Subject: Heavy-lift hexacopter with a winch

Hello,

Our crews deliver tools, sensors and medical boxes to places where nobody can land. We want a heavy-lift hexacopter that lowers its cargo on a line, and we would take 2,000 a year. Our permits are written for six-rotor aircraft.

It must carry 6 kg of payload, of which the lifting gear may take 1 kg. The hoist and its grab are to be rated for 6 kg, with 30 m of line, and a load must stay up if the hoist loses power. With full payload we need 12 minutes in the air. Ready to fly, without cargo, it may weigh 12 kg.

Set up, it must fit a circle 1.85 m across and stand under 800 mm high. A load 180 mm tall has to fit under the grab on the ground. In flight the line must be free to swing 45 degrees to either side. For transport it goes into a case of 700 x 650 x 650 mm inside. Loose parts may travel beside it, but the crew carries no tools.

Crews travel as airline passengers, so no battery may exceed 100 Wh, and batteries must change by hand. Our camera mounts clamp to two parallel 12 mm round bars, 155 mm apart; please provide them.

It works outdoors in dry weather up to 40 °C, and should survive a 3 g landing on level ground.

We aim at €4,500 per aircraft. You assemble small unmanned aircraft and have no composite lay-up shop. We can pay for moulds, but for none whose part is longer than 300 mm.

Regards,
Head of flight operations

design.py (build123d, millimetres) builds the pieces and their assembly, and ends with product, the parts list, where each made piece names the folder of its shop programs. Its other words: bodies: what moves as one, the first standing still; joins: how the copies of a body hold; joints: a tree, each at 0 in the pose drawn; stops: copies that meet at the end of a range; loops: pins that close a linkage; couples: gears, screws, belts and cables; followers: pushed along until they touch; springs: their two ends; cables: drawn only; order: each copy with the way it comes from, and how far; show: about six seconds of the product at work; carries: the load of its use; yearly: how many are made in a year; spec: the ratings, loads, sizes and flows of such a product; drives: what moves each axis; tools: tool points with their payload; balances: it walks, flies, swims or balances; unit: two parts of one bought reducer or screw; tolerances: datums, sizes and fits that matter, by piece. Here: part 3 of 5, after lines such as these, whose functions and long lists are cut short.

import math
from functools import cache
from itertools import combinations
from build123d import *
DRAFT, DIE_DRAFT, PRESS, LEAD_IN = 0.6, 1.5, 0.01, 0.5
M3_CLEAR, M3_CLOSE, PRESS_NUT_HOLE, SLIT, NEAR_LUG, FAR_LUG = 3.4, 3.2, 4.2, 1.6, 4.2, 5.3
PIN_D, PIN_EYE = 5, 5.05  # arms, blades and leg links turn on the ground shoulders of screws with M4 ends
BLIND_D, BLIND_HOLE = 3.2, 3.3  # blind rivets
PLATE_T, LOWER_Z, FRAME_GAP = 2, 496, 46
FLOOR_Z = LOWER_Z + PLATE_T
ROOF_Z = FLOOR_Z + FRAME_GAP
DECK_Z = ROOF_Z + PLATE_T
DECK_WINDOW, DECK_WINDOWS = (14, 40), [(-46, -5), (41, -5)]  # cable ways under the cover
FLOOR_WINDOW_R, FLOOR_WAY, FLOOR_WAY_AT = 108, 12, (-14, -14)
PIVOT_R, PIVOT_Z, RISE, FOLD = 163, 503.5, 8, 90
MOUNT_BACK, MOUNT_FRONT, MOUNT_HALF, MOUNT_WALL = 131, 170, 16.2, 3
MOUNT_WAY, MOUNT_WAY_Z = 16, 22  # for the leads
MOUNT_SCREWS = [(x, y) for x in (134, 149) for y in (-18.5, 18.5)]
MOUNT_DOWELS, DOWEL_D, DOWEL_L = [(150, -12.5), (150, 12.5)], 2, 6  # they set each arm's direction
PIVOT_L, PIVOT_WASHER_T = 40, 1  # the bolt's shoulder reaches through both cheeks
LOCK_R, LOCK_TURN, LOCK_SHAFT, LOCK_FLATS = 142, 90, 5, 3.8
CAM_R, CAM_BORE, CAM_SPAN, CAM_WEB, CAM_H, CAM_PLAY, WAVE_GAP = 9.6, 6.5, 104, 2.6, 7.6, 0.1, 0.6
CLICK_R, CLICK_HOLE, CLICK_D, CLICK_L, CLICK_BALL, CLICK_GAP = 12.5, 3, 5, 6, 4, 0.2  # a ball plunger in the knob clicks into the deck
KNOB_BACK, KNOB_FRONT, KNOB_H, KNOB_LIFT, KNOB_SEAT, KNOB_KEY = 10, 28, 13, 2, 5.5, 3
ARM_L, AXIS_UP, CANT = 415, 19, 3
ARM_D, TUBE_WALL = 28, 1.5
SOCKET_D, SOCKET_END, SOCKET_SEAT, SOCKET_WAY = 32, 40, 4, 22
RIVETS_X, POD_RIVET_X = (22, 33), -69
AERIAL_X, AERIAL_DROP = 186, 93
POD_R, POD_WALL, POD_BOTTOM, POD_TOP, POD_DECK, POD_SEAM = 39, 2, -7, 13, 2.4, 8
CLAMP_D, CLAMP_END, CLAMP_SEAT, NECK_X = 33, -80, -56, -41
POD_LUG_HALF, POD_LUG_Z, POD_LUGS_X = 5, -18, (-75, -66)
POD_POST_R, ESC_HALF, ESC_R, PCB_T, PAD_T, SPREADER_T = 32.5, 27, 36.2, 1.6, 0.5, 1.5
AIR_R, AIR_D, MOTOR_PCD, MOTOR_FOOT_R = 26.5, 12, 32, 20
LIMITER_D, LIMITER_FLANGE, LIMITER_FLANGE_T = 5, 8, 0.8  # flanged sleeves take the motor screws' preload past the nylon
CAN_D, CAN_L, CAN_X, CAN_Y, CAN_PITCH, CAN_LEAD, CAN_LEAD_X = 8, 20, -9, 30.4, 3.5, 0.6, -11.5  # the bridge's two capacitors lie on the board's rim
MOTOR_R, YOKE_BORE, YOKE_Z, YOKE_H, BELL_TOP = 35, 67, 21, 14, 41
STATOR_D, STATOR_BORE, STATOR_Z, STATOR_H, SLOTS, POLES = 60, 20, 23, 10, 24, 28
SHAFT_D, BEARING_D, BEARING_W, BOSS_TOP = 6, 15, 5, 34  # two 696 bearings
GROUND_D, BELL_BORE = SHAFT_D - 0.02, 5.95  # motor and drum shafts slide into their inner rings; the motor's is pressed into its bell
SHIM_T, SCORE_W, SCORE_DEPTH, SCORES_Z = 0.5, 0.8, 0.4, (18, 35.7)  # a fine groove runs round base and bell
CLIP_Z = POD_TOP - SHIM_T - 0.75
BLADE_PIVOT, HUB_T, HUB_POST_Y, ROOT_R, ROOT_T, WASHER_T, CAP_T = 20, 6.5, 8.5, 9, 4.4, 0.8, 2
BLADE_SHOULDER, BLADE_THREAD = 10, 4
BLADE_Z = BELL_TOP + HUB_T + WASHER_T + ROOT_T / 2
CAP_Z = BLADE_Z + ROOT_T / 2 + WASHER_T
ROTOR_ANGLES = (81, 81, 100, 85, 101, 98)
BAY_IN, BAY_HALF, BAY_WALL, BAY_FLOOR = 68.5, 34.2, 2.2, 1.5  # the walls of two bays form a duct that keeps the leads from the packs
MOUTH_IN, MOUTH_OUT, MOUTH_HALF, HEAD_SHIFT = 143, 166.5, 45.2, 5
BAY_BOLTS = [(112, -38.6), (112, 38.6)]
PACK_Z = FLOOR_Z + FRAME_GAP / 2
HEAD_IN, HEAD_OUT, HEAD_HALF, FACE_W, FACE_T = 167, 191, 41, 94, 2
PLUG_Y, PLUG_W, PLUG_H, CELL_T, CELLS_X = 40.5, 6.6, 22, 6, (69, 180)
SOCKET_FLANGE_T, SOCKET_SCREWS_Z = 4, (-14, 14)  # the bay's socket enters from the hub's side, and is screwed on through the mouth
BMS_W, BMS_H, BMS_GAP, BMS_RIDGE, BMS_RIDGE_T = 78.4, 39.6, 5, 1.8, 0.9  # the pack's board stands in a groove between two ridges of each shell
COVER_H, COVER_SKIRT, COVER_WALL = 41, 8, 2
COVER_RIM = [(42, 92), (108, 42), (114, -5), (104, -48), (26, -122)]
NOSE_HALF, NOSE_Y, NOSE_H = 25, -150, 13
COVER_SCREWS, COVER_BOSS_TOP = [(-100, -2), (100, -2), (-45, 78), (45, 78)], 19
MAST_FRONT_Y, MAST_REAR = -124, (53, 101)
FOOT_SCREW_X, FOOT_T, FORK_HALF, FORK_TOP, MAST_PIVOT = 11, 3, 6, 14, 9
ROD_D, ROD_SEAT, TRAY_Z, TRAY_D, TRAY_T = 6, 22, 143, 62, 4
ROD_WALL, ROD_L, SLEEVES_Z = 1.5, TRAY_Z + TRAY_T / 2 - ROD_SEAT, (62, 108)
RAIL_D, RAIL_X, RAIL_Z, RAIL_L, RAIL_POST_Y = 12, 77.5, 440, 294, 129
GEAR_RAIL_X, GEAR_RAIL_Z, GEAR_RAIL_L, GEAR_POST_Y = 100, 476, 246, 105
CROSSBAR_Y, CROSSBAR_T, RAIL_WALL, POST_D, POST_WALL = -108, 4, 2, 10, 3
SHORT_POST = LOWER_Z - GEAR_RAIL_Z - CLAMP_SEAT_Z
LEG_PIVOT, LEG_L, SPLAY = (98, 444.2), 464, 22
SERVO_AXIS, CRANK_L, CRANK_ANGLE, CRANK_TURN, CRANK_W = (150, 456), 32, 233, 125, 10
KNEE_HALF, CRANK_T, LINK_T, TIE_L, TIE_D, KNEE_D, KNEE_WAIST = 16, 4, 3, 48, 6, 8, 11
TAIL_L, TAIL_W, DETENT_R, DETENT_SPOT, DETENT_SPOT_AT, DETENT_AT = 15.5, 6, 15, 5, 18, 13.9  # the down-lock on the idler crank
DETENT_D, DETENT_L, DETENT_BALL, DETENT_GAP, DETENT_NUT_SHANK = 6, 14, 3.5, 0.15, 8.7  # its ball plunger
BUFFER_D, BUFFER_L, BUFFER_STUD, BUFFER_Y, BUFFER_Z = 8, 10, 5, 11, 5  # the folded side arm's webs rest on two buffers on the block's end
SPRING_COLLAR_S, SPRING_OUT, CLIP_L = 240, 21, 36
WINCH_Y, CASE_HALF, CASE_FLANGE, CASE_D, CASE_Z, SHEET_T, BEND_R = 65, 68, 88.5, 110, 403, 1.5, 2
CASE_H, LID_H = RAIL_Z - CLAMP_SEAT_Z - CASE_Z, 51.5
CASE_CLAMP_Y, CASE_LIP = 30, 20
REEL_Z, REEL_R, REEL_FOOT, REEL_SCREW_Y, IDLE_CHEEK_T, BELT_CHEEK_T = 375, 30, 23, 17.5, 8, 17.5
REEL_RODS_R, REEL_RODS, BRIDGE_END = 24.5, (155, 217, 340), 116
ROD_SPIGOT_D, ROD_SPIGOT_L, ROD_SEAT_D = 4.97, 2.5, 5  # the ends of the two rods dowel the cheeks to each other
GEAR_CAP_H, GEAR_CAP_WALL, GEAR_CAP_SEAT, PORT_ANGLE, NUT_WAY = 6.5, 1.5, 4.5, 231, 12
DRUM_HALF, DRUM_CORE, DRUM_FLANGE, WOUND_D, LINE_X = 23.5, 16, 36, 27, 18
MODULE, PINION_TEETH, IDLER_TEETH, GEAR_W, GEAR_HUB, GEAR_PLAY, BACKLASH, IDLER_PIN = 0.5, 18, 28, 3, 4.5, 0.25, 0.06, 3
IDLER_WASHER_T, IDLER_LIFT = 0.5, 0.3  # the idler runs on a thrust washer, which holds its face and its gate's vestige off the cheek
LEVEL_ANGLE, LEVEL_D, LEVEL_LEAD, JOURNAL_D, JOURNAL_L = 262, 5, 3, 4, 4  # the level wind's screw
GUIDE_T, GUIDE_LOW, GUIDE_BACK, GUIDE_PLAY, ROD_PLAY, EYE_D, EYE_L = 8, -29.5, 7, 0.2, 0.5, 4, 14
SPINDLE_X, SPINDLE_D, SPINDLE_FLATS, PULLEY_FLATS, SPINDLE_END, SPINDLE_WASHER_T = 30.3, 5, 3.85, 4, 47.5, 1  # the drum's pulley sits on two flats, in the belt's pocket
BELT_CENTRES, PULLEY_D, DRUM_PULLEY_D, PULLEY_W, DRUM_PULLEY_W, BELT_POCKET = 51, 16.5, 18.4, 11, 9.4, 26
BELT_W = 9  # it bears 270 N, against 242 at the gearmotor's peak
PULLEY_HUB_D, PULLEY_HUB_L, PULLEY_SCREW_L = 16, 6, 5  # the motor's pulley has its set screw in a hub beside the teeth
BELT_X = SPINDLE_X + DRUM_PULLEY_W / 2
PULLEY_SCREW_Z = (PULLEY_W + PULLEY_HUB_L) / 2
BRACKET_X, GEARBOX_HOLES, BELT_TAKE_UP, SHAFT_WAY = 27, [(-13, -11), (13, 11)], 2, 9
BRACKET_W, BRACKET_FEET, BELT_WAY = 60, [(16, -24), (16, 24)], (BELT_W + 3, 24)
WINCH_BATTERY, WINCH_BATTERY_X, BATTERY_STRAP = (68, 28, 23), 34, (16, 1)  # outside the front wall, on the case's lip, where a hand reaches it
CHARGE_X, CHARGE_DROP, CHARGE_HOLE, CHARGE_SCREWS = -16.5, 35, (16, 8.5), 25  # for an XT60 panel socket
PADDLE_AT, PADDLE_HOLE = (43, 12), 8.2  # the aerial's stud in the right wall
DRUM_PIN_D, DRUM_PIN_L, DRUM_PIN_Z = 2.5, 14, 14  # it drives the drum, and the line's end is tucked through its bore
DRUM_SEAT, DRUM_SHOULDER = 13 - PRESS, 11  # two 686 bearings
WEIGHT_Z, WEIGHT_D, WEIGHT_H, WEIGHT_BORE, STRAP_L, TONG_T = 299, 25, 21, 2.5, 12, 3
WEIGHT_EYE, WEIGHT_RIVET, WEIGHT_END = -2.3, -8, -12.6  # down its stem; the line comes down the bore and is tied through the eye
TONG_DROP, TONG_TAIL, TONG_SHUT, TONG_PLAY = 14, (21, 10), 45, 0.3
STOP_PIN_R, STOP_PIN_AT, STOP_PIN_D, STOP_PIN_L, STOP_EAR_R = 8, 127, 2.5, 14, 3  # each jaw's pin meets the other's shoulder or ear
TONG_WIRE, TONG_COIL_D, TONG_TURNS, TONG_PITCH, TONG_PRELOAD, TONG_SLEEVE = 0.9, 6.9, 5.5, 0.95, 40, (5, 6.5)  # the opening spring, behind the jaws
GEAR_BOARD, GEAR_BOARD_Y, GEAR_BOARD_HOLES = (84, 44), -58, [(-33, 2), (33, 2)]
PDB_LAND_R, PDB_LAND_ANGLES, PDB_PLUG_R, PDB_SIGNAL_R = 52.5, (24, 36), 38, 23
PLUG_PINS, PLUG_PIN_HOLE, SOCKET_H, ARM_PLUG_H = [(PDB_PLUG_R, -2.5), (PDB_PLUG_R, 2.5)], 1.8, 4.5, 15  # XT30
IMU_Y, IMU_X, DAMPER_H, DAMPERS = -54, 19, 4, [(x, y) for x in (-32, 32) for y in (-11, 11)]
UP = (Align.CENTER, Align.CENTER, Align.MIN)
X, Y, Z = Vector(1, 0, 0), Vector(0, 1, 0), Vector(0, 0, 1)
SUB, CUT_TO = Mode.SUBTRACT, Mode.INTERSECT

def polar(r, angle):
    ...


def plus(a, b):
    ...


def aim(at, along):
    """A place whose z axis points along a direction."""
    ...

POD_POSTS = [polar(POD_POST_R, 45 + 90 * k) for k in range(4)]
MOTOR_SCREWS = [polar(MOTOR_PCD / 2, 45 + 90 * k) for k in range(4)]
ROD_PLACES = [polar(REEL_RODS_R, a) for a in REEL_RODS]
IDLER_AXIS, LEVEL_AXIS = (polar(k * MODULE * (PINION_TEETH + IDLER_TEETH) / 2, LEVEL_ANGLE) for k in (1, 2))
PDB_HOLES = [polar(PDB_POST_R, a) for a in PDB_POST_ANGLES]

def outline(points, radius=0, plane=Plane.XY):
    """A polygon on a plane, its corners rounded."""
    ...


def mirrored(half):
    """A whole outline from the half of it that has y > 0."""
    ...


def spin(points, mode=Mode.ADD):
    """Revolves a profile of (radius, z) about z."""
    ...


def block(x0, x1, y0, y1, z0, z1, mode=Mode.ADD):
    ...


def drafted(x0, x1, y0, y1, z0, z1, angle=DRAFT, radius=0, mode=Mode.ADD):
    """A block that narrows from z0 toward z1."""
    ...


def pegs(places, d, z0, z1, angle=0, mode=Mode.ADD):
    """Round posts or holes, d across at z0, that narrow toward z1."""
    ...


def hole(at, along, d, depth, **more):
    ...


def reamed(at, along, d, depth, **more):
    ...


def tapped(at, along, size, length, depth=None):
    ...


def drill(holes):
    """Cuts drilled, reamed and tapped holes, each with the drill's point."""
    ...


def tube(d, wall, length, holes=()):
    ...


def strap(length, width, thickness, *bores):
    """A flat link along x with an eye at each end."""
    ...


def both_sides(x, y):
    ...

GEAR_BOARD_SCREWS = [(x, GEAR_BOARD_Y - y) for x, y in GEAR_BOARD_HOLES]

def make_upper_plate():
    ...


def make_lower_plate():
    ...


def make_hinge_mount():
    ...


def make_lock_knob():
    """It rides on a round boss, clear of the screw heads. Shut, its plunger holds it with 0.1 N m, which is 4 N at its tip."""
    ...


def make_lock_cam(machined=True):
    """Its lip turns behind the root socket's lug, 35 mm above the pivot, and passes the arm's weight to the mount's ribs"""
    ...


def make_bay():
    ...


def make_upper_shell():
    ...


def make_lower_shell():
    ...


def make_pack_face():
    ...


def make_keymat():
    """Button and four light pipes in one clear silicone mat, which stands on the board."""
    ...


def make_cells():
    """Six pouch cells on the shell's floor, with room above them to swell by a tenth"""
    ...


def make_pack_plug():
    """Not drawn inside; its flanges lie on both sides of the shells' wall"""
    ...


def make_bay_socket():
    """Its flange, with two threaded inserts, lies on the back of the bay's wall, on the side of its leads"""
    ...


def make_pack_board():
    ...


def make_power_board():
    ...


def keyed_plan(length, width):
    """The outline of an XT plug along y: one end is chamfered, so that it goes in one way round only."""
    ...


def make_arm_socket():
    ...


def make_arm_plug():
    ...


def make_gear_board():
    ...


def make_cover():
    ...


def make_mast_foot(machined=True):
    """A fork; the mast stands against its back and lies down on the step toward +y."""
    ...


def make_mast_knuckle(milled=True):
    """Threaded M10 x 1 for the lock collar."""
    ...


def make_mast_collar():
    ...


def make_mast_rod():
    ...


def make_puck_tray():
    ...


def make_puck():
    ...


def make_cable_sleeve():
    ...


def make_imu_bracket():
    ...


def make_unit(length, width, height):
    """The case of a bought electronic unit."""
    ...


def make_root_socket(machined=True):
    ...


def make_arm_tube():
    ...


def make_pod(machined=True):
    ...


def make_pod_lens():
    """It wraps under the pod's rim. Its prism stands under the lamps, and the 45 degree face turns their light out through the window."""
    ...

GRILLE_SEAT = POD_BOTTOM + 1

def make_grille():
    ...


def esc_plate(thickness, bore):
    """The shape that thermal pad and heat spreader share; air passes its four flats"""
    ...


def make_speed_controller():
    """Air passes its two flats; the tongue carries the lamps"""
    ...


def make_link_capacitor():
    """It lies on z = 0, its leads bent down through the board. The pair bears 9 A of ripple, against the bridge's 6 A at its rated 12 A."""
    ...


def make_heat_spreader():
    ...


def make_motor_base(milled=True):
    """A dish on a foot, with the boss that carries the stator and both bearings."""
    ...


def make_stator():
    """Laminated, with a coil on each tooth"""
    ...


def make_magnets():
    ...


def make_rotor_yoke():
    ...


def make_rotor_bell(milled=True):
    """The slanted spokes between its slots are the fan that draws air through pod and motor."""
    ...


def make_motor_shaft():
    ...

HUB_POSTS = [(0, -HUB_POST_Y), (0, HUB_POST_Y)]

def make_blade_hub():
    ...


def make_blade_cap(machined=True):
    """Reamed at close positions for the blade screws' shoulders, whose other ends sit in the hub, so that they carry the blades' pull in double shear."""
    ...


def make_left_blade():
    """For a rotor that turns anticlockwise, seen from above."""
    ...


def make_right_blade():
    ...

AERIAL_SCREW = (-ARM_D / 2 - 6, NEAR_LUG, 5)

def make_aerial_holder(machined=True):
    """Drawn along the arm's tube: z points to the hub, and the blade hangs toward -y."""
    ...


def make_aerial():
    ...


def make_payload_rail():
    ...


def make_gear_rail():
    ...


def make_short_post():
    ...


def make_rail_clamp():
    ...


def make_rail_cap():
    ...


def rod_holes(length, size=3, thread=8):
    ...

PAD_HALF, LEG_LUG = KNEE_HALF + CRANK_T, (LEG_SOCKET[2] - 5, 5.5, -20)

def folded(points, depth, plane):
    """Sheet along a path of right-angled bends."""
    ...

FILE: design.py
def make_battery_socket():
    """z = 0 is the wall's outside."""
    with BuildPart() as socket:
        extrude(Pos(0, 0, 0.5) * Rot(0, 0, 90) * keyed_plan(15.6, 8.1), 14.5, dir=-Z)
        drafted(-15.5, 15.5, -5, 5, -SHEET_T, -SHEET_T - 5, 0, 3)
        extrude(Pos(0, 0, 0.5) * Rot(0, 0, 90) * keyed_plan(13.8, 6.5), 8, dir=-Z, mode=SUB)
        pegs([(-3.6, 0), (3.6, 0)], 3.5, -7.5, -0.5)
        pegs([(side * CHARGE_SCREWS / 2, 0) for side in (1, -1)], 2.5, -SHEET_T, -SHEET_T - 5, mode=SUB)
    return socket.part


def make_winch_aerial():
    """Its stud passes the wall at z = 0; the paddle hangs from a knuckle toward -x."""
    with BuildPart() as aerial:
        spin([(0, -7), (4, -7), (4, 0), (6, 0), (6, 8), (5, 9), (5, 42), (0, 42)])
        with Locations(Pos(0, 0, 42) * Rot(0, 13, 0)):
            Cylinder(6.5, 9, rotation=(90, 0, 0))
            with Locations((-16, 0, 0)):
                Box(24, 7, 10)
            add(extrude(outline(mirrored([(-18, 5), (-26, 9), (-56, 9)]), 2, Plane.XZ), 3.5, both=True, mode=Mode.PRIVATE))
    return aerial.part


MOTOR_UP = REEL_Z + BELT_CENTRES - CASE_Z - SHEET_T


def make_motor_bracket():
    """Holds the gearmotor over the belt way, in slots by which the belt is tightened"""
    wall = BRACKET_X + SHEET_T / 2
    with BuildPart() as bracket:
        add(folded([(BRACKET_FEET[0][0] - 6, SHEET_T / 2), (wall, SHEET_T / 2), (wall, MOTOR_UP + 17)], BRACKET_W, Plane.XZ))
        pegs(BRACKET_FEET, PRESS_NUT_HOLE, 0, SHEET_T, mode=SUB)
        with BuildSketch(Plane((BRACKET_X, 0, MOTOR_UP), Y, X)):
            Circle(SHAFT_WAY / 2)
            with Locations(*GEARBOX_HOLES):
                SlotCenterToCenter(BELT_TAKE_UP, M3_CLEAR, rotation=90)
        extrude(amount=SHEET_T, mode=SUB)
    return bracket.part


def make_gearmotor_case():
    """Worm gearmotor with the encoder on its motor's tail; z = 0 is its mounting face"""
    with BuildPart() as case:
        drafted(-18, 18, -15, 22, 0, -26, 0, 3)
        with Locations(aim((18, 10, -13), X)):
            Cylinder(12, 28, align=UP)
            Cylinder(10, 34, align=UP)
        pegs([(0, 0)], SHAFT_D + 0.05, 0, -12, mode=SUB)
        pegs(GEARBOX_HOLES, 3, 0, -6, mode=SUB)
    return case.part


def flatted(z0, z1, d=SHAFT_D):
    """Cuts the drive flat on a shaft."""
    block(d / 2 - 0.5, d, -d, d, z0, z1, SUB)


def make_gearmotor_shaft():
    with BuildPart() as shaft:
        pegs([(0, 0)], SHAFT_D, -11.95, BELT_X + PULLEY_W / 2 + PULLEY_HUB_L - BRACKET_X)
        flatted(BELT_X - PULLEY_W / 2 - BRACKET_X, 20)
    return shaft.part


def make_pulley():
    """Pulleys and belt are drawn without their teeth"""
    r, half = PULLEY_D / 2, PULLEY_W / 2
    with BuildPart() as pulley:
        spin([(0, -half), (r + 2, -half), (r + 2, -half + 0.8), (r, -half + 0.8), (r, half - 0.8), (r + 2, half - 0.8), (r + 2, half), (0, half)])
        pegs([(0, 0)], PULLEY_HUB_D, half, half + PULLEY_HUB_L)
        with BuildPart(mode=SUB):
            pegs([(0, 0)], SHAFT_D, -half, half + PULLEY_HUB_L)
            flatted(-half, half + PULLEY_HUB_L)
        drill([hole((PULLEY_HUB_D / 2, 0, PULLEY_SCREW_Z), -X, 3, PULLEY_HUB_D / 2 - 2)])
    return pulley.part


def make_drum_pulley():
    """Keyed by the spindle's flats and clamped by its nut. Nothing between worm and drum can slip, so the worm holds the load
    without power, and the motor's encoder counts the line"""
    with BuildPart() as pulley:
        Cylinder(DRUM_PULLEY_D / 2, DRUM_PULLEY_W, align=UP)
        with BuildSketch():
            Circle(SPINDLE_D / 2 + 0.02)
            Rectangle(PULLEY_FLATS, PULLEY_D, mode=CUT_TO)
        extrude(amount=DRUM_PULLEY_W, mode=SUB)
    return pulley.part


def belt_plan(grow=0.0):
    """Round both pulleys; the drum's is at the origin, and the motor's above it."""
    drum, motor, top = DRUM_PULLEY_D / 2 + grow, PULLEY_D / 2 + grow, (0, BELT_CENTRES)
    tilt = math.degrees(math.asin((drum - motor) / BELT_CENTRES))
    with BuildSketch() as plan:
        Circle(drum)
        add(outline([polar(drum, tilt), plus(top, polar(motor, tilt)), plus(top, polar(motor, 180 - tilt)), polar(drum, 180 - tilt)]))
        with Locations(top):
            Circle(motor)
    return plan.sketch


def make_belt():
    with BuildPart() as belt:
        extrude(belt_plan(1.3), BELT_W / 2, both=True)
        extrude(belt_plan(), BELT_W, both=True, mode=SUB)
    return belt.part


def cheek_plan(inset=0.0):
    r, foot, top = REEL_R - inset, REEL_FOOT - inset, CASE_Z - REEL_Z - inset
    with BuildSketch() as plan:
        with BuildLine():
            ThreePointArc(polar(r, 155), (0, -r), polar(r, 25))
            Polyline(polar(r, 25), (foot, top), (-foot, top), polar(r, 155))
        make_face()
    return plan.sketch


def cheek_holes(thickness):
    return [tapped((side * REEL_SCREW_Y, CASE_Z - REEL_Z, thickness / 2), -Y, 3, 7.5) for side in (-1, 1)]


def rod_seats(z, along):
    """Reamed in the set-up that bores the bearing's seat"""
    return [reamed((x, y, z), along, ROD_SEAT_D, ROD_SPIGOT_L + 1.5) for x, y in ROD_PLACES[1:]]


REEL_ROD_HOLES = [tapped((0, 0, z), along, 3, 9.5) for z, along in ((TIE_L + ROD_SPIGOT_L, -Z), (-ROD_SPIGOT_L, Z))]


def make_reel_rod():
    """Its shoulders space the cheeks, and its spigots set their bearings in line."""
    r, spigot = TIE_D / 2, ROD_SPIGOT_D / 2
    end = [(r, 0), (spigot, 0), (spigot, 0.3 - ROD_SPIGOT_L), (spigot - 0.3, -ROD_SPIGOT_L), (0, -ROD_SPIGOT_L)]
    with BuildPart() as rod:
        spin([*end, *[(x, TIE_L - z) for x, z in reversed(end)]])
        drill(REEL_ROD_HOLES)
    return rod.part


def make_idle_cheek():
    """z = 0 is its outer face."""
    with BuildPart() as cheek:
        extrude(cheek_plan(), IDLE_CHEEK_T, dir=Z)
        pegs([(0, 0)], DRUM_SEAT, IDLE_CHEEK_T, IDLE_CHEEK_T - BEARING_W, mode=SUB)
        pegs([(0, 0)], DRUM_SEAT + 2 * LEAD_IN, IDLE_CHEEK_T, IDLE_CHEEK_T - 1, 45, SUB)
        for places, d in (([(0, 0)], DRUM_SHOULDER), (ROD_PLACES, M3_CLEAR), ([IDLER_AXIS], IDLER_PIN), ([LEVEL_AXIS], JOURNAL_D + 0.05)):
            pegs(places, d, 0, IDLE_CHEEK_T, mode=SUB)
        drill(cheek_holes(IDLE_CHEEK_T) + rod_seats(IDLE_CHEEK_T, -Z))
    return cheek.part


def gear_cap_body(inset=0.0):
    with BuildPart() as body:
        loft([Pos(0, 0, z) * cheek_plan(inset + step) for z, step in ((0, 0), (0.4 * inset - 3.8, 0.07), (0.7 * inset - 5.6, 1.2), (inset - GEAR_CAP_H, 3.6 - inset))], ruled=True)
    return body.part


def make_gear_cap():
    """The domed cover of the level wind's gears; z = 0 is the cheek's face."""
    with BuildPart() as cap:
        with BuildPart(mode=Mode.PRIVATE) as room:
            add(gear_cap_body(GEAR_CAP_WALL))
            pegs(ROD_PLACES, 9, -GEAR_CAP_H, 0, 1, SUB)
        add(gear_cap_body())
        add(room.part, mode=SUB)
        pegs(ROD_PLACES, 6.3, -GEAR_CAP_H, -GEAR_CAP_SEAT, 1, SUB)
        pegs(ROD_PLACES, M3_CLEAR, -GEAR_CAP_SEAT, 0, mode=SUB)
    return cap.part


def spur(teeth):
    """Involute teeth of 20 degrees, one of them on +x."""
    pitch = MODULE * teeth / 2
    base, root, tip = polar(pitch, 20)[0], pitch - 1.25 * MODULE, pitch + MODULE

    def half_angle(r):
        roll = [math.acos(min(1, base / radius)) for radius in (pitch, r)]
        return math.degrees((math.pi * MODULE / 2 - BACKLASH) / 2 / pitch + math.tan(roll[0]) - roll[0] - math.tan(roll[1]) + roll[1])

    with BuildSketch() as gear:
        with BuildLine():
            for at in (360 * k / teeth for k in range(teeth)):
                for side in (1, -1):
                    foot, *flank = (polar(r, at + side * half_angle(r)) for r in (root, base, pitch, tip))
                    Line(foot, flank[0])
                    ThreePointArc(*flank)
                ThreePointArc(*(polar(tip, at + side * half_angle(tip)) for side in (-1, 0, 1)))
                ThreePointArc(polar(root, at + half_angle(root)), polar(root, at + 180 / teeth), polar(root, at + 360 / teeth - half_angle(root)))
        make_face()
    return gear.sketch


def make_level_pinion():
    """One on the drum's shaft and one on the level screw"""
    with BuildPart() as pinion:
        extrude(spur(PINION_TEETH), GEAR_W, dir=Z)
        pegs([(0, 0)], 7, GEAR_W, GEAR_HUB, 1)
        with BuildPart(mode=SUB):
            pegs([(0, 0)], JOURNAL_D + 0.04, 0, GEAR_HUB)
            flatted(0, GEAR_HUB, JOURNAL_D + 0.04)
    return pinion.part


def make_level_idler():
    with BuildPart() as idler:
        extrude(spur(IDLER_TEETH), GEAR_W, dir=Z)
        pegs([(0, 0)], 6, GEAR_W, GEAR_HUB - IDLER_LIFT, 1)
        spin([(3, GEAR_W), (3.1, 1.6), (5, 1.6), (5.1, GEAR_W)], SUB)
        pegs([(0, 0)], IDLER_PIN + 0.2, 0, GEAR_HUB, mode=SUB)
    return idler.part


GEARS_X = -TIE_L / 2 - IDLE_CHEEK_T - GEAR_PLAY
SPIGOT_END = GEARS_X - GEAR_HUB + 0.1


def make_level_screw():
    """Cut with both hands of thread, so that the pawl turns back at each end; drawn without them"""
    with BuildPart() as screw:
        pegs([(0, 0)], LEVEL_D, 0.1 - TIE_L / 2, TIE_L / 2 - 0.1)
        pegs([(0, 0)], JOURNAL_D, SPIGOT_END, TIE_L / 2 + JOURNAL_L)
        flatted(SPIGOT_END, GEARS_X, JOURNAL_D)
    return screw.part


PAWL_L = GUIDE_BACK - LEVEL_AXIS[0] - LEVEL_D / 2 - 0.05


def make_level_pawl():
    """It swivels in an M4 cap."""
    with BuildPart() as pawl:
        spin([(0, -PAWL_L), (1, -PAWL_L), (1, -6), (2, -6), (2, 0), (3, 0), (3, 1.2), (0, 1.2)])
        block(-3, 3, -0.4, 0.4, 0.4, 1.2, SUB)
    return pawl.part


BRIDGE_HOLES = [{**h, "at": plus(h["at"], (*ROD_PLACES[0], 0))} for h in rod_holes(TIE_L)]


def bridge_section():
    with BuildSketch() as section:
        SlotArc(Edge.make_circle(REEL_RODS_R + 2, start_angle=BRIDGE_END, end_angle=REEL_RODS[0]), 2)
        with Locations(ROD_PLACES[0]):
            Circle(3.5)
    return section.sketch


def make_reel_bridge():
    """The curved bar over the drum."""
    with BuildPart() as bridge:
        extrude(bridge_section(), TIE_L, dir=Z)
        drill(BRIDGE_HOLES)
    return bridge.part


def belt_pocket():
    with BuildSketch() as pocket:
        with Locations((0, REEL_R / 2)):
            SlotCenterToCenter(REEL_R, BELT_POCKET, rotation=90)
    return pocket.sketch


JOURNAL_HOLE = [reamed((*LEVEL_AXIS, 0), Z, JOURNAL_D + 0.05, JOURNAL_L + 1.5)]
PORT_HOLE = [tapped((*polar(REEL_R, PORT_ANGLE), BELT_CHEEK_T / 2), (*polar(-1, PORT_ANGLE), 0), 4, 8, REEL_R - BELT_POCKET / 2 + 1)]  # drains the pocket


def make_belt_cheek():
    """z = 0 is its inner face; the belt runs in the pocket"""
    with BuildPart() as cheek:
        extrude(cheek_plan(), BELT_CHEEK_T, dir=Z)
        pegs([(0, 0)], DRUM_SEAT, 0, BEARING_W, mode=SUB)
        pegs([(0, 0)], DRUM_SEAT + 2 * LEAD_IN, 0, 1, 45, SUB)
        pegs([(0, 0)], DRUM_SHOULDER, 0, BELT_CHEEK_T, mode=SUB)
        extrude(Pos(0, 0, BEARING_W + 1) * belt_pocket(), BELT_CHEEK_T, dir=Z, mode=SUB)
        pegs(ROD_PLACES, M3_CLEAR, 0, BELT_CHEEK_T, mode=SUB)
        drill(cheek_holes(BELT_CHEEK_T) + JOURNAL_HOLE + PORT_HOLE + rod_seats(0, Z))
    return cheek.part


def make_belt_cover():
    with BuildPart() as cover:
        extrude(cheek_plan(), SHEET_T, dir=Z)
        pegs(ROD_PLACES, M3_CLEAR, 0, SHEET_T, mode=SUB)
        pegs([(0, 0)], NUT_WAY, 0, SHEET_T, mode=SUB)
    return cover.part


DRUM_PIN_HOLE = [hole((0, DRUM_CORE / 2, DRUM_PIN_Z), -Y, DRUM_PIN_D, DRUM_CORE + 1)]
SHAFT_PIN_HOLE = [hole((GROUND_D / 2, 0, DRUM_PIN_Z), -X, DRUM_PIN_D, SHAFT_D + 1)]


def make_drum(machined=True):
    bore, core, rim, inner = SHAFT_D / 2 + 0.015, DRUM_CORE / 2, DRUM_FLANGE / 2, DRUM_HALF - 2
    half = [(bore, TIE_L / 2), (4, TIE_L / 2), (4, DRUM_HALF), (rim, DRUM_HALF), (rim, inner), (core, inner)]
    with BuildPart() as drum:
        spin(mirrored(half))
        drill(DRUM_PIN_HOLE if machined else [])
    return drum.part


def make_drum_shaft(milled=True):
    """The level wind's pinion sits on one end; the other is the spindle of the drum's pulley, threaded M5 for its nut."""
    r, spigot, spindle = GROUND_D / 2, JOURNAL_D / 2, SPINDLE_D / 2
    with BuildPart() as shaft:
        spin([(0, SPIGOT_END), (spigot - 0.3, SPIGOT_END), (spigot, SPIGOT_END + 0.3), (spigot, GEARS_X), (r - 0.3, GEARS_X), (r, GEARS_X + 0.3), (r, SPINDLE_X),
              (spindle, SPINDLE_X), (spindle, SPINDLE_END - 0.5), (spindle - 0.5, SPINDLE_END), (0, SPINDLE_END)])
        if milled:
            flatted(SPIGOT_END, GEARS_X, JOURNAL_D)
            for side in (1, -1):
                block(side * SPINDLE_FLATS / 2, side * r, -r, r, SPINDLE_X, SPINDLE_END, SUB)
            drill(SHAFT_PIN_HOLE)
    return shaft.part


def make_wound_line():
    with BuildPart() as line:
        spin(mirrored([(DRUM_CORE / 2, DRUM_HALF - 2.1), (WOUND_D / 2, DRUM_HALF - 2.1)]))
    return line.part

GUIDE_HOLES = [hole((-WOUND_D / 2, GUIDE_LOW, GUIDE_T / 2), Y, EYE_D - 0.1, 19), tapped((GUIDE_BACK, LEVEL_AXIS[1], GUIDE_T / 2), -X, 4, 10, 11.5)]


def make_line_guide():
    """It rides on the level screw, which drives it to and fro, 3 mm for each turn of the drum; the rod, with more play, only keeps it from turning."""
    with BuildPart() as guide:
        with BuildSketch() as plan:
            add(outline([(-25, -9.5), (-25, -19), (-17, GUIDE_LOW), (GUIDE_BACK, GUIDE_LOW), (GUIDE_BACK, -9.5)]))
            Circle(DRUM_FLANGE / 2 + 1, mode=SUB)
            fillet(plan.vertices(), 1.5)
        extrude(amount=GUIDE_T)
        pegs([ROD_PLACES[1]], TIE_D + ROD_PLAY, 0, GUIDE_T, mode=SUB)
        pegs([LEVEL_AXIS], LEVEL_D + GUIDE_PLAY, 0, GUIDE_T, mode=SUB)
        drill(GUIDE_HOLES)
    return guide.part


def make_line_eye():
    with BuildPart() as eye:
        r = EYE_D / 2
        revolve(outline([(1, -1), (r + 0.75, -1), (r + 0.75, 0), (r, 0), (r, EYE_L), (1, EYE_L)], plane=Plane.XZ), Axis.Z)
        fillet(eye.edges().filter_by(GeomType.CIRCLE).sort_by(SortBy.RADIUS)[:2], 0.8)
    return eye.part


STACK = 2 * TONG_T + TONG_PLAY  # two jaws side by side
WEIGHT_HOLES = [hole((0, STACK / 2, z), -Y, 3.1, STACK + 1) for z in (WEIGHT_EYE, WEIGHT_RIVET)]
LINE_WAY = hole((0, 0, WEIGHT_H), -Z, WEIGHT_BORE, WEIGHT_H - WEIGHT_EYE)


def make_hook_weight(machined=True):
    r = WEIGHT_D / 2
    with BuildPart() as weight:
        spin([(0, WEIGHT_END), (STACK / 2 - 0.3, WEIGHT_END), (STACK / 2, WEIGHT_END + 0.3), (STACK / 2, 0), (r - 1, 0), (r, 1), (r, WEIGHT_H - 1), (r - 1, WEIGHT_H), (0, WEIGHT_H)])
        drill([LINE_WAY])
        drill(WEIGHT_HOLES if machined else [])
    return weight.part


def make_hook_strap():
    return strap(STRAP_L, 9.2, SHEET_T, 3.1, 3.1)


TONG_LINK_L = math.dist((0, TONG_DROP), TONG_TAIL)


def make_tong_link():
    return strap(TONG_LINK_L, 8.5, TONG_T, 3.2, 3.2)


STOP_PIN = polar(STOP_PIN_R, STOP_PIN_AT)
STOP_PIN_HOLE = [reamed((*STOP_PIN, TONG_T), -Z, STOP_PIN_D - PRESS, TONG_T + 1.5)]  # the fit alone holds the pin


def make_tong_jaw(machined=True):
    """The claw is toward +x and the tail toward -x, so that a pull on the tail shuts it. The other jaw's pin runs in the notch on its back."""
    tail, play = (-TONG_TAIL[0], TONG_TAIL[1]), 0.3
    opened, slack = 180 - STOP_PIN_AT, math.degrees(play / STOP_PIN_R)
    with BuildPart() as jaw:
        with BuildSketch():
            with BuildLine():
                ThreePointArc((0, 5), (25.5, -16), (13.5, -36.5))
                Line((13.5, -36.5), (11.5, -34.5))
                ThreePointArc((11.5, -34.5), (18.5, -18), (0, -5))
                Line((0, -5), (0, 5))
            make_face()
            Circle(5.5)
            SlotCenterPoint((tail[0] / 2, tail[1] / 2), tail, 9)
            with Locations(STOP_PIN, polar(STOP_PIN_R, opened - 24)):
                Circle(STOP_EAR_R)
            SlotArc(Edge.make_circle(STOP_PIN_R, start_angle=opened + slack, end_angle=opened + TONG_SHUT - slack), STOP_PIN_D + 2 * play, mode=SUB)
        extrude(amount=TONG_T)
        pegs([(0, 0), tail], 3.2, 0, TONG_T, mode=SUB)
        drill(STOP_PIN_HOLE if machined else [])
    return jaw.part


def make_tong_spring():
    """Its legs bear on the stop pins, and open the jaws with 36 N mm, against the 13 of their weight; a load of 8 N holds them shut"""
    r, rise = TONG_COIL_D / 2, TONG_TURNS * TONG_PITCH
    with BuildPart() as spring:
        with BuildLine() as coil:
            Helix(TONG_PITCH, rise, r)
        with BuildSketch(Plane(coil.line @ 0, z_dir=coil.line % 0)):
            Circle(TONG_WIRE / 2)
        sweep(path=coil.line, is_frenet=True)
        for end in (0, 1):
            with Locations(aim(coil.line @ end + 0.1 * Y, -Y)):
                Cylinder(TONG_WIRE / 2 - 0.01, STOP_PIN_R + 0.1, align=UP)
    return spring.part


# ---------------------------------------------------------------- standard parts
def hex_socket(across, top, depth):
    with BuildSketch(Plane.XY.offset(top), mode=Mode.PRIVATE) as socket:
        RegularPolygon(across / 2, 6, major_radius=False)
    extrude(socket.sketch, depth, dir=-Z, mode=SUB)


def make_button_screw(d, length):
    r, h = {2.5: (2.35, 1.4), 3: (2.85, 1.65), 4: (3.8, 2.2)}[d]
    with BuildPart() as screw:
        spin([(0, -length), (0.38 * d, -length), (d / 2, 0.12 * d - length), (d / 2, 0), (r, 0), (r, 0.15 * h), (0.8 * r, 0.65 * h), (0.5 * r, h), (0, h)])
        hex_socket(0.62 * d, h, 0.6 * h)
    return screw.part


def make_cap_screw(d, length):
    r = {2.5: 2.25, 3: 2.75, 4: 3.5}[d]
    with BuildPart() as screw:
        spin([(0, -length), (0.38 * d, -length), (d / 2, 0.12 * d - length), (d / 2, 0), (r, 0), (r, 0.9 * d), (r - 0.1 * d, d), (0, d)])
        hex_socket(0.8 * d, d, 0.55 * d)
    return screw.part


def make_tapping_screw(length):
    with BuildPart() as screw:
        spin([(0, -length), (0.2, -length), (1.1, 1.76 - length), (1.1, 0), (2.1, 0), (2.1, 1.06), (1.4, 1.83), (0, 1.83)])
    return screw.part


def make_shoulder_screw(d, shoulder, thread, length):
    with BuildPart() as screw:
        spin([(0, -shoulder - length), (thread / 2, -shoulder - length), (thread / 2, -shoulder), (d / 2 - 0.01, -shoulder), (d / 2 - 0.01, 0),
              (d / 2 + 1.5, 0), (d / 2 + 1.5, 2), (d / 2 + 1, 2.5), (0, 2.5)])
        hex_socket(2.5, 2.5, 1.6)
    return screw.part


def make_nut(d, nylon=False):
    across, h, crown = {3: (5.5, 2.4, 4), 4: (7, 3.2, 5), 5: (8, 4.7, 6.2), 8: (13, 4, 4)}[d]
    with BuildPart() as nut:
        with BuildSketch():
            RegularPolygon(across / 2, 6, major_radius=False)
        extrude(amount=h)
        if nylon:
            pegs([(0, 0)], 0.94 * across, h, crown, 14)
        pegs([(0, 0)], d, 0, crown, mode=SUB)
    return nut.part


def make_ring(bore, d, height):
    return tube(d, (d - bore) / 2, height)


def make_limiter():
    """z = 0 is the face of its flange that lies on the deck."""
    with BuildPart() as sleeve:
        spin([(1.6, -LIMITER_FLANGE_T), (LIMITER_FLANGE / 2, -LIMITER_FLANGE_T), (LIMITER_FLANGE / 2, 0), (LIMITER_D / 2, 0), (LIMITER_D / 2, POD_DECK - 0.3),
              (LIMITER_D / 2 - 0.3, POD_DECK), (1.6, POD_DECK)])
    return sleeve.part


def make_press_nut(d=3):
    shank, body, h = {3: (PRESS_NUT_HOLE, 6.3, 1.5), 6: (DETENT_NUT_SHANK, 11, 4)}[d]
    with BuildPart() as nut:
        spin([(d / 2, -0.9), (shank / 2, -0.9), (shank / 2, 0), (body / 2, 0), (body / 2, h), (d / 2, h)])
    return nut.part


def make_dowel(d, length):
    with BuildPart() as dowel:
        Cylinder(d / 2, length, align=UP)
        chamfer(dowel.edges().filter_by(GeomType.CIRCLE), 0.1 * d)
    return dowel.part


def make_plunger(d, length, ball, collar=0):
    """The sleeve of a ball plunger, with its mouth at z = 0; its spring is not drawn."""
    with BuildPart() as sleeve:
        Cylinder(d / 2, length, align=UP)
        if collar:
            Cylinder(d / 2 + 0.3, collar, align=UP)
        else:
            hex_socket(d / 2, length, 2)
        Cylinder(ball / 2 + 0.03, ball + 0.6, align=UP, mode=SUB)
    return sleeve.part


def make_ball(d):
    with BuildPart() as ball:
        Sphere(d / 2)
    return ball.part


def make_thumb_screw():
    with BuildPart() as screw:
        spin([(0, -6), (2, -6), (2, 0), (7.6, 0), (8, 0.4), (8, 3.1), (7.6, 3.5), (5, 3.5), (4.5, 2.9), (0, 2.9)])
        hex_socket(2.5, 2.9, 1.8)
    return screw.part


def make_buffer():
    """On an M3 stud; the origin is under its foot."""
    with BuildPart() as buffer:
        pegs([(0, 0)], BUFFER_D, 0, BUFFER_L)
        chamfer(buffer.edges().group_by(Axis.Z)[-1], 0.3)
        pegs([(0, 0)], 3, 0, -BUFFER_STUD)
    return buffer.part


def make_blind_rivet(grip):
    """As set."""
    r = BLIND_D / 2
    with BuildPart() as rivet:
        spin([(0.9, 1.1), (r + 0.6, 0.9), (2 * r, 0.25), (2 * r, 0), (r, 0), (r, -grip), (r + 0.6, -grip), (r + 0.6, -grip - 1.5), (r, -grip - 2.5), (0.9, -grip - 2.5)])
    return rivet.part


def make_grommet(bore, d, wall):
    r, rim = d / 2, d / 2 + 0.45
    with BuildPart() as grommet:
        spin([(bore / 2, -1), (rim, -1), (rim, 0), (r, 0), (r, wall), (rim, wall), (rim, wall + 1), (bore / 2, wall + 1)])
    return grommet.part


def make_edge_grommet():
    with BuildPart() as grommet:
        for grow, z, height in ((0.45, -1, 1), (0, 0, PLATE_T), (0.45, PLATE_T, 1)):
            with BuildSketch(Plane.XY.offset(z)):
                RectangleRounded(*(size + 2 * grow for size in DECK_WINDOW), 5 + grow)
                RectangleRounded(*(size - 2 for size in DECK_WINDOW), 4, mode=SUB)
            extrude(amount=height)
    return grommet.part


def make_set_screw(d, length):
    with BuildPart() as screw:
        spin([(0, -length), (0.38 * d, -length), (d / 2, 0.12 * d - length), (d / 2, 0), (0, 0)])
        hex_socket(d / 2, 0, 2)
    return screw.part


def make_rocker_switch():
    with BuildPart() as switch:
        drafted(-10.5, 10.5, -7.5, 7.5, 0, 2, 0)
        drafted(-9.5, 9.5, -6.35, 6.35, 0, -11, 0)
        extrude(outline([(-8.3, 2), (8.3, 2), (8.3, 5.1), (-8.3, 3.1)], plane=Plane.XZ), 5, both=True)
        for x in (-3.5, 3.5):
            block(x - 0.4, x + 0.4, -2.4, 2.4, -17.1, -11)
    return switch.part


def make_e_clip():
    with BuildPart() as clip:
        add(make_ring(5, 11, 0.7))
        block(0, 6, -2.05, 2.05, 0, 0.7, SUB)
    return clip.part


def make_rivet(d, grip):
    with BuildPart() as rivet:
        spin([(r, z - grip / 2) for r, z in mirrored([(0, grip / 2 + 0.6 * d), (0.45 * d, grip / 2 + 0.48 * d), (0.75 * d, grip / 2 + 0.22 * d), (0.87 * d, grip / 2), (d / 2, grip / 2)])])
    return rivet.part


# ---------------------------------------------------------------- where everything stands
SIX = range(6)
SECTORS = [Rot(0, 0, 60 * i) for i in SIX]
BAYS = [Rot(0, 0, 60 * i + 30) for i in SIX]
PACKS = [bay * Pos(0, 0, PACK_Z) for bay in BAYS]
FACES = [pack * Plane.YZ.offset(HEAD_OUT).location for pack in PACKS]
LOCKS = [sector * Pos(LOCK_R, 0, 0) for sector in SECTORS]
ARMS = [sector * Pos(PIVOT_R, 0, PIVOT_Z) * Rot(0, -RISE, 0) for sector in SECTORS]
PODS = [arm * Pos(ARM_L, 0, AXIS_UP) * Rot(CANT * (-1) ** i, 0, 0) for i, arm in enumerate(ARMS)]
ROTORS = [pod * Rot(0, 0, angle) for pod, angle in zip(PODS, ROTOR_ANGLES)]
ROOTS = [[rotor * Rot(0, 0, 180 * k) * Pos(BLADE_PIVOT, 0, 0) for k in (0, 1)] for rotor in ROTORS]
HOLDERS = [ARMS[i] * Plane((AERIAL_X, 0, AXIS_UP), -Y, -X).location for i in (0, 3)]
MASTS = [Pos(0, MAST_FRONT_Y, DECK_Z + NOSE_H) * Rot(0, 0, 180), Pos(*MAST_REAR, DECK_Z), Pos(-MAST_REAR[0], MAST_REAR[1], DECK_Z)]
HEADS = [Pos(mast.position) * Rot(0, 0, 180) for mast in MASTS]  # every puck heads forward
SIDES = [(Rot(0, 0, 0), 1), (Rot(0, 0, 180), -1)]  # each side, and the way to its servo, which is at the rear
LEGS = [side * Pos(LEG_PIVOT[0], 0, LEG_PIVOT[1]) * Rot(0, 90 - SPLAY, 0) for side, rear in SIDES]
TEES = [leg * Pos(LEG_L, 0, 0) for leg in LEGS]
LEG_LEVERS = [leg * Plane(LEG_LUG, Z, Y).location for leg in LEGS]  # shut, each lies across its socket's ring
COLLARS = [leg * Plane((SPRING_COLLAR_S - 4, 0, 0), Z, X).location for leg in LEGS]
PLATE_Y = TIE_L / 2 + PLATE_T
SERVOS = [side * Plane((SERVO_AXIS[0], rear * PLATE_Y, SERVO_AXIS[1]), X, rear * Y).location for side, rear in SIDES]
RAIL_CLAMPS_Y = [-RAIL_POST_Y, CROSSBAR_Y, WINCH_Y - CASE_CLAMP_Y, WINCH_Y + CASE_CLAMP_Y, RAIL_POST_Y]
CLAMPS = ([side * Pos(RAIL_X, rear * y, RAIL_Z) * Rot(-90 if abs(y - WINCH_Y) == CASE_CLAMP_Y else 90, 0, 0) for side, rear in SIDES for y in RAIL_CLAMPS_Y]
          + [side * Pos(GEAR_RAIL_X, y, GEAR_RAIL_Z) * Rot(90, 0, 0) for side, rear in SIDES for y in (-GEAR_POST_Y, GEAR_POST_Y)])
GEAR_FACE = Pos(0, GEAR_BOARD_Y, LOWER_Z - SHORT_POST) * Rot(180, 0, 0)
CASE = Pos(0, WINCH_Y, CASE_Z)
LID = CASE * Pos(0, 0, LID_H)
CHARGER = LID * Plane((CHARGE_X, -CASE_D / 2, -CHARGE_DROP), X, -Y).location
BATTERY = CHARGER * Pos(WINCH_BATTERY_X - CHARGE_X, 0, 0)
PADDLE = CASE * Plane((CASE_HALF, *PADDLE_AT), Z, X).location
REEL = Pos(0, WINCH_Y, REEL_Z) * Plane.YZ.location
GEARBOX = REEL * Pos(0, BELT_CENTRES, BRACKET_X)
FLAT_UP = Rot(0, 0, 90)
PULLEY = REEL * Pos(0, BELT_CENTRES, BELT_X) * FLAT_UP
GUIDE = REEL * Pos(0, 0, LINE_X)
GEAR_TURNS = [90]  # where a tooth of each of the level wind's three gears points
for teeth, mate in ((PINION_TEETH, IDLER_TEETH), (IDLER_TEETH, PINION_TEETH)):
    GEAR_TURNS.append(LEVEL_ANGLE + 180 + 180 / mate - (GEAR_TURNS[-1] - LEVEL_ANGLE) * teeth / mate)
GEARS = [REEL * Pos(*axis, GEARS_X) * Rot(0, 0, turn) * Rot(180, 0, 0) for axis, turn in zip(((0, 0), IDLER_AXIS, LEVEL_AXIS), GEAR_TURNS)]
CLICK_UP = math.sqrt(CLICK_BALL ** 2 - CLICK_HOLE ** 2) / 2 + 0.01  # the centres of the plungers' balls, above the deck and above the crank
DETENT_UP = DETENT_R * math.radians(DETENT_SPOT_AT - DETENT_AT) + DETENT_BALL / math.sqrt(2) - DETENT_SPOT / 2 + 0.01
PDB_TOP = FLOOR_Z + SHORT_POST + PCB_T
HOOK = Pos(LINE_X, WINCH_Y - WOUND_D / 2, WEIGHT_Z)
TONG_TOP = (0, WEIGHT_RIVET - STRAP_L)
TONG_PIVOT = (0, TONG_TOP[1] - TONG_DROP)
TONG_TAILS = [(side * TONG_TAIL[0], TONG_PIVOT[1] + TONG_TAIL[1]) for side in (-1, 1)]
TONG_COIL = HOOK * Plane((0, STACK / 2 + 0.95, TONG_PIVOT[1]), X, Y).location
PIVOT_GRIP, STRAP_GRIP = STACK + TONG_SLEEVE[1] + 0.5, STACK + 2 * SHEET_T
BOTH = (1, -1)


def upright(point, y0, y1, angle=0):
    """The place of a flat piece that stands at (x, z) between y0 and y1."""
    return Pos(point[0], max(y0, y1), point[1]) * Rot(90, 0, 0) * Rot(0, 0, angle)


def across(point, y):
    """The place of a screw at (x, z) whose head bears on y and faces away from the middle."""
    return aim((point[0], y, point[1]), math.copysign(1, y) * Y)


def outward(point, y, angle):
    """The place of a piece at (x, z) that stands on y, faces away from the middle, and is turned by an angle."""
    c, s = polar(1, angle)
    return Plane((point[0], y, point[1]), (c, 0, s), math.copysign(1, y) * Y).location


def spot(place, x=0.0, y=0.0, z=0.0):
    return [round(v, 3) for v in (place * Pos(x, y, z)).position]


def way(place, direction):
    return [round(v, 5) for v in (place * Pos(direction)).position - place.position]


def one(name, i=0):
    return f"{name}-{i + 1}"


def some(name, i, each):
    """The copies of a piece that belong to the i-th arm, pack or leg."""
    return [one(name, i * each + k) for k in range(each)]


def pod_of(i):
    return one("Pod", i) if i < 4 else one("Red pod", i - 4)


def grille_of(i):
    return one("Grille", i) if i < 4 else one("Red grille", i - 4)


def blades_of(i):
    return some("Right blade" if i % 2 else "Left blade", i // 2, 2)


if __name__ == "__main__":
    pod, grille, left_blade, right_blade = make_pod(), make_grille(), make_left_blade(), make_right_blade()
    m3 = {length: make_button_screw(3, length) for length in (6, 8, 10, 12, 14, 18, 20, 25)}
    nut, tapper = make_nut(3), {length: make_tapping_screw(length) for length in (8, 9.5, 16)}
    short_post, rail_cap, press_nut = make_short_post(), make_rail_cap(), make_press_nut()

    def copies(piece, places):
        return [place * piece for place in places]

    def on_each(frames, *places):
        return [frame * place for frame in frames for place in places]

    def at_height(points, z, facing=Z):
        return [aim((x, y, z), facing) for x, y in points]

    sides = [side for side, rear in SIDES]
    roots = [root for pair in ROOTS for root in pair]
    assembly = Compound(children=[
        Pos(0, 0, LOWER_Z) * make_lower_plate(),  # Lower plate-1
        Pos(0, 0, ROOF_Z) * make_upper_plate(),  # Upper plate-1
        Pos(*FLOOR_WAY_AT, LOWER_Z) * make_grommet(9, FLOOR_WAY, PLATE_T),  # Floor grommet-1
        *copies(make_edge_grommet(), [Pos(x, y, ROOF_Z) for x, y in DECK_WINDOWS]),  # Deck grommet
        *copies(make_hinge_mount(), on_each(SECTORS, Pos(0, 0, FLOOR_Z))),  # Hinge mount
        *copies(make_dowel(DOWEL_D, DOWEL_L), on_each(SECTORS, *at_height(MOUNT_DOWELS, LOWER_Z + 0.2))),  # Mount dowel
        *copies(make_grommet(12.5, MOUNT_WAY, MOUNT_WALL), on_each(SECTORS, aim((MOUNT_BACK, 0, FLOOR_Z + MOUNT_WAY_Z), X))),  # Hinge grommet
        *copies(m3[8], on_each(SECTORS, *at_height(MOUNT_SCREWS, LOWER_Z, -Z))),  # Lower mount screw
        *copies(m3[8], on_each(SECTORS, *at_height(MOUNT_SCREWS, DECK_Z))),  # Upper mount screw
        *copies(make_shoulder_screw(PIN_D, PIVOT_L, 4, 7), on_each(SECTORS, across((PIVOT_R, PIVOT_Z), MOUNT_HALF + MOUNT_WALL + PIVOT_WASHER_T))),  # Pivot bolt
        *copies(make_ring(5.3, 10, PIVOT_WASHER_T), on_each(SECTORS, *[across((PIVOT_R, PIVOT_Z), end * (MOUNT_HALF + MOUNT_WALL)) for end in BOTH])),  # Pivot washer
        *copies(make_nut(4, True), on_each(SECTORS, across((PIVOT_R, PIVOT_Z), -MOUNT_HALF - MOUNT_WALL - PIVOT_WASHER_T))),  # Pivot nut
        *copies(make_lock_knob(), on_each(LOCKS, Pos(0, 0, DECK_Z + KNOB_LIFT))),  # Lock knob
        *copies(make_lock_cam(), on_each(LOCKS, Pos(0, 0, ROOF_Z - WAVE_GAP))),  # Lock cam
        *copies(make_ring(5.3, 10, 0.5), on_each(LOCKS, Pos(0, 0, ROOF_Z - WAVE_GAP + 0.05))),  # Wave washer
        *copies(make_button_screw(2.5, 8), on_each(LOCKS, Pos(0, 0, DECK_Z + KNOB_LIFT + KNOB_SEAT))),  # Knob screw
        *copies(make_plunger(CLICK_D, CLICK_L, CLICK_BALL, 1), on_each(LOCKS, Pos(CLICK_R, 0, DECK_Z + CLICK_GAP))),  # Knob plunger
        *copies(make_ball(CLICK_BALL), on_each(LOCKS, Pos(CLICK_R, 0, DECK_Z + CLICK_UP))),  # Knob ball
        *copies(make_bay(), on_each(BAYS, Pos(0, 0, FLOOR_Z))),  # Bay
        *copies(make_bay_socket(), PACKS),  # Bay socket
        *copies(make_button_screw(2.5, 6), on_each(PACKS, *[aim((MOUTH_IN + BAY_WALL, PLUG_Y, z), X) for z in SOCKET_SCREWS_Z])),  # Bay socket screw
        *copies(make_cap_screw(3, 55), on_each(BAYS, *at_height(BAY_BOLTS, DECK_Z))),  # Bay bolt
        *copies(press_nut, on_each(BAYS, *at_height(BAY_BOLTS, LOWER_Z, -Z))),  # Bay nut
        *copies(make_lower_shell(), PACKS),  # Lower pack shell
        *copies(make_upper_shell(), PACKS),  # Upper pack shell
        *copies(make_cells(), PACKS),  # Cells
        *copies(make_pack_plug(), PACKS),  # Pack plug
        *copies(make_pack_face(), FACES),  # Pack face
        *copies(make_keymat(), FACES),  # Keymat
        *copies(make_pack_board(), on_each(FACES, Pos(0, 0, -BMS_GAP - PCB_T))),  # Pack board
        Pos(0, 0, FLOOR_Z + SHORT_POST) * make_power_board(),  # Power board-1
        *copies(make_arm_socket(), on_each(SECTORS, Pos(PDB_PLUG_R, 0, PDB_TOP))),  # Arm socket
        *copies(make_arm_plug(), on_each(SECTORS, Pos(PDB_PLUG_R, 0, PDB_TOP + SOCKET_H))),  # Arm plug
        GEAR_FACE * make_gear_board(),  # Gear board-1
        *copies(short_post, at_height(PDB_HOLES, FLOOR_Z) + at_height(GEAR_BOARD_SCREWS + both_sides(GEAR_RAIL_X, GEAR_POST_Y), LOWER_Z, -Z)),  # Short post
        *copies(m3[14], at_height(PDB_HOLES, LOWER_Z, -Z) + at_height(GEAR_BOARD_SCREWS + both_sides(GEAR_RAIL_X, GEAR_POST_Y), FLOOR_Z)),  # Short post screw
        *copies(nut, at_height(PDB_HOLES, FLOOR_Z + SHORT_POST + PCB_T) + at_height(GEAR_BOARD_SCREWS, LOWER_Z - SHORT_POST - PCB_T, -Z)),  # Board nut
        Pos(0, 0, DECK_Z) * make_cover(),  # Cover-1
        *copies(m3[6], at_height(COVER_SCREWS, DECK_Z + COVER_WALL)),  # Cover screw
        *copies(press_nut, at_height(COVER_SCREWS, ROOF_Z, -Z)),  # Press nut
        Pos(0, -7, DECK_Z) * make_unit(64, 42, 20),  # Flight controller-1
        Pos(0, 44, DECK_Z) * make_unit(68, 48, 21),  # Radio-1
        Pos(64, 0, DECK_Z) * make_unit(28, 51, 12),  # Power module-1
        Pos(0, COVER_RIM[0][1] - 4.5, DECK_Z) * make_unit(22, 8, 5.5),  # Status light-1
        *copies(make_ring(2, 8, DAMPER_H), [Pos(x, IMU_Y + y, DECK_Z) for x, y in DAMPERS]),  # Damper
        Pos(0, IMU_Y, DECK_Z + DAMPER_H) * make_imu_bracket(),  # Sensor bracket-1
        *copies(make_unit(34, 26, 18), [Pos(side * IMU_X, IMU_Y, DECK_Z + DAMPER_H + PLATE_T) for side in BOTH]),  # Inertial unit

        *copies(make_mast_foot(), MASTS),  # Mast foot
        *copies(m3[8], on_each(MASTS, *[Pos(side * FOOT_SCREW_X, 0, FOOT_T) for side in BOTH])),  # Foot screw
        *copies(nut, on_each(MASTS, *at_height([(side * FOOT_SCREW_X, 0) for side in BOTH], -PLATE_T, -Z))),  # Foot nut
        *copies(make_rivet(2.5, 11.9), on_each(MASTS, aim((5.95, 0, MAST_PIVOT), X))),  # Mast rivet
        *copies(make_mast_knuckle(), MASTS),  # Mast knuckle
        *copies(make_mast_collar(), on_each(MASTS, Pos(0, 0, FORK_TOP))),  # Mast collar
        *copies(make_mast_rod(), on_each(MASTS, Pos(0, 0, ROD_SEAT))),  # Mast rod
        *copies(make_cable_sleeve(), on_each(HEADS, *[Pos(0, 0, z) for z in SLEEVES_Z])),  # Cable sleeve
        *copies(make_puck_tray(), on_each(HEADS, Pos(0, 0, TRAY_Z))),  # Puck tray
        *copies(make_puck(), on_each(HEADS, Pos(0, 0, TRAY_Z + TRAY_T))),  # Puck
        *copies(make_root_socket(), ARMS),  # Root socket
        *copies(make_arm_tube(), [arm * Pos(SOCKET_SEAT, 0, AXIS_UP) * Rot(0, 90, 0) * Rot(0, 0, 180 * i) for i, arm in enumerate(ARMS)]),  # Arm tube
        *copies(make_blind_rivet((SOCKET_D - ARM_D) / 2 + TUBE_WALL + 0.2), on_each(ARMS, *[across((x, AXIS_UP), end * SOCKET_D / 2) for end in BOTH for x in RIVETS_X])),  # Arm rivet
        *copies(make_blind_rivet((CLAMP_D - ARM_D) / 2 + TUBE_WALL + 0.2), on_each(PODS, Pos(POD_RIVET_X, 0, CLAMP_D / 2))),  # Pod rivet
        *copies(make_aerial_holder(), HOLDERS),  # Aerial holder
        *copies(make_aerial(), HOLDERS),  # Aerial
        *copies(tapper[9.5], on_each(HOLDERS, aim(AERIAL_SCREW, Y) * Pos(0, 0, -0.03))),  # Holder screw
        *copies(pod, PODS[:4]),  # Pod
        *copies(pod, PODS[4:]),  # Red pod
        *copies(grille, PODS[:4]),  # Grille
        *copies(grille, PODS[4:]),  # Red grille
        *copies(make_pod_lens(), PODS),  # Pod lens
        *copies(m3[14], on_each(PODS, *[across((x, POD_LUG_Z), POD_LUG_HALF) for x in POD_LUGS_X])),  # Pod screw
        *copies(nut, on_each(PODS, *[upright((x, POD_LUG_Z), -POD_LUG_HALF, -POD_LUG_HALF) for x in POD_LUGS_X])),  # Pod nut
        *copies(make_speed_controller(), PODS),  # Speed controller
        *copies(make_link_capacitor(), on_each(PODS, *[Pos(0, side * CAN_Y, PCB_T) for side in BOTH])),  # Link capacitor
        *copies(esc_plate(PAD_T, 2.6), on_each(PODS, Pos(0, 0, -PAD_T))),  # Thermal pad
        *copies(make_heat_spreader(), on_each(PODS, Pos(0, 0, -PAD_T - SPREADER_T))),  # Heat spreader
        *copies(tapper[16], on_each(PODS, *at_height(POD_POSTS, GRILLE_SEAT, -Z))),  # Grille screw
        *copies(make_motor_base(), PODS),  # Motor base
        *copies(make_limiter(), on_each(PODS, *at_height(MOTOR_SCREWS, POD_TOP - POD_DECK))),  # Motor sleeve
        *copies(m3[8], on_each(PODS, *at_height(MOTOR_SCREWS, POD_TOP - POD_DECK - LIMITER_FLANGE_T, -Z))),  # Motor screw
        *copies(make_grommet(9, AIR_D, 2), on_each(PODS, Pos(0, AIR_R, POD_TOP + 3))),  # Motor grommet
        *copies(make_stator(), on_each(PODS, Pos(0, 0, STATOR_Z))),  # Stator
        *copies(make_ring(9.4, BEARING_D, BEARING_W), on_each(PODS, Pos(0, 0, POD_TOP), Pos(0, 0, BOSS_TOP - BEARING_W))),  # Motor bearing outer
        *copies(make_ring(SHAFT_D, 8.9, BEARING_W), on_each(PODS, Pos(0, 0, POD_TOP), Pos(0, 0, BOSS_TOP - BEARING_W))),  # Motor bearing inner
        *copies(make_motor_shaft(), ROTORS),  # Motor shaft
        *copies(make_ring(SHAFT_D + 0.05, 8.8, SHIM_T), on_each(ROTORS, Pos(0, 0, POD_TOP - SHIM_T))),  # Shim
        *copies(make_e_clip(), on_each(ROTORS, Pos(0, 0, CLIP_Z + 0.03))),  # Shaft clip
        *copies(make_rotor_bell(), ROTORS),  # Rotor bell
        *copies(make_rotor_yoke(), ROTORS),  # Rotor yoke
        *copies(make_magnets(), on_each(ROTORS, Pos(0, 0, STATOR_Z))),  # Magnets
        *copies(make_blade_hub(), on_each(ROTORS, Pos(0, 0, BELL_TOP))),  # Blade hub
        *copies(make_blade_cap(), on_each(ROTORS, Pos(0, 0, CAP_Z))),  # Blade cap
        *copies(m3[20], on_each(ROTORS, *at_height(HUB_POSTS, CAP_Z + CAP_T))),  # Hub screw
        *copies(make_shoulder_screw(PIN_D, BLADE_SHOULDER, 4, BLADE_THREAD), on_each(roots, Pos(0, 0, CAP_Z + CAP_T))),  # Blade screw
        *copies(make_ring(5.2, 10, WASHER_T), on_each(roots, Pos(0, 0, BELL_TOP + HUB_T), Pos(0, 0, CAP_Z - WASHER_T))),  # Blade washer
        *copies(left_blade, on_each([root for pair in ROOTS[0::2] for root in pair], Pos(0, 0, BLADE_Z))),  # Left blade
        *copies(right_blade, on_each([root for pair in ROOTS[1::2] for root in pair], Pos(0, 0, BLADE_Z))),  # Right blade
        *copies(make_payload_rail(), on_each(sides, aim((RAIL_X, -RAIL_L / 2, RAIL_Z), Y))),  # Payload rail
        *copies(make_gear_rail(), on_each(sides, aim((GEAR_RAIL_X, -GEAR_RAIL_L / 2, GEAR_RAIL_Z), Y))),  # Gear rail
        *copies(rail_cap, [side * aim((x, end * (length / 2 + 3), z), -end * Y) for x, length, z in ((RAIL_X, RAIL_L, RAIL_Z), (GEAR_RAIL_X, GEAR_RAIL_L, GEAR_RAIL_Z))
                           for side in sides for end in BOTH]),  # Rail cap
        *copies(make_rail_clamp(), CLAMPS),  # Rail clamp
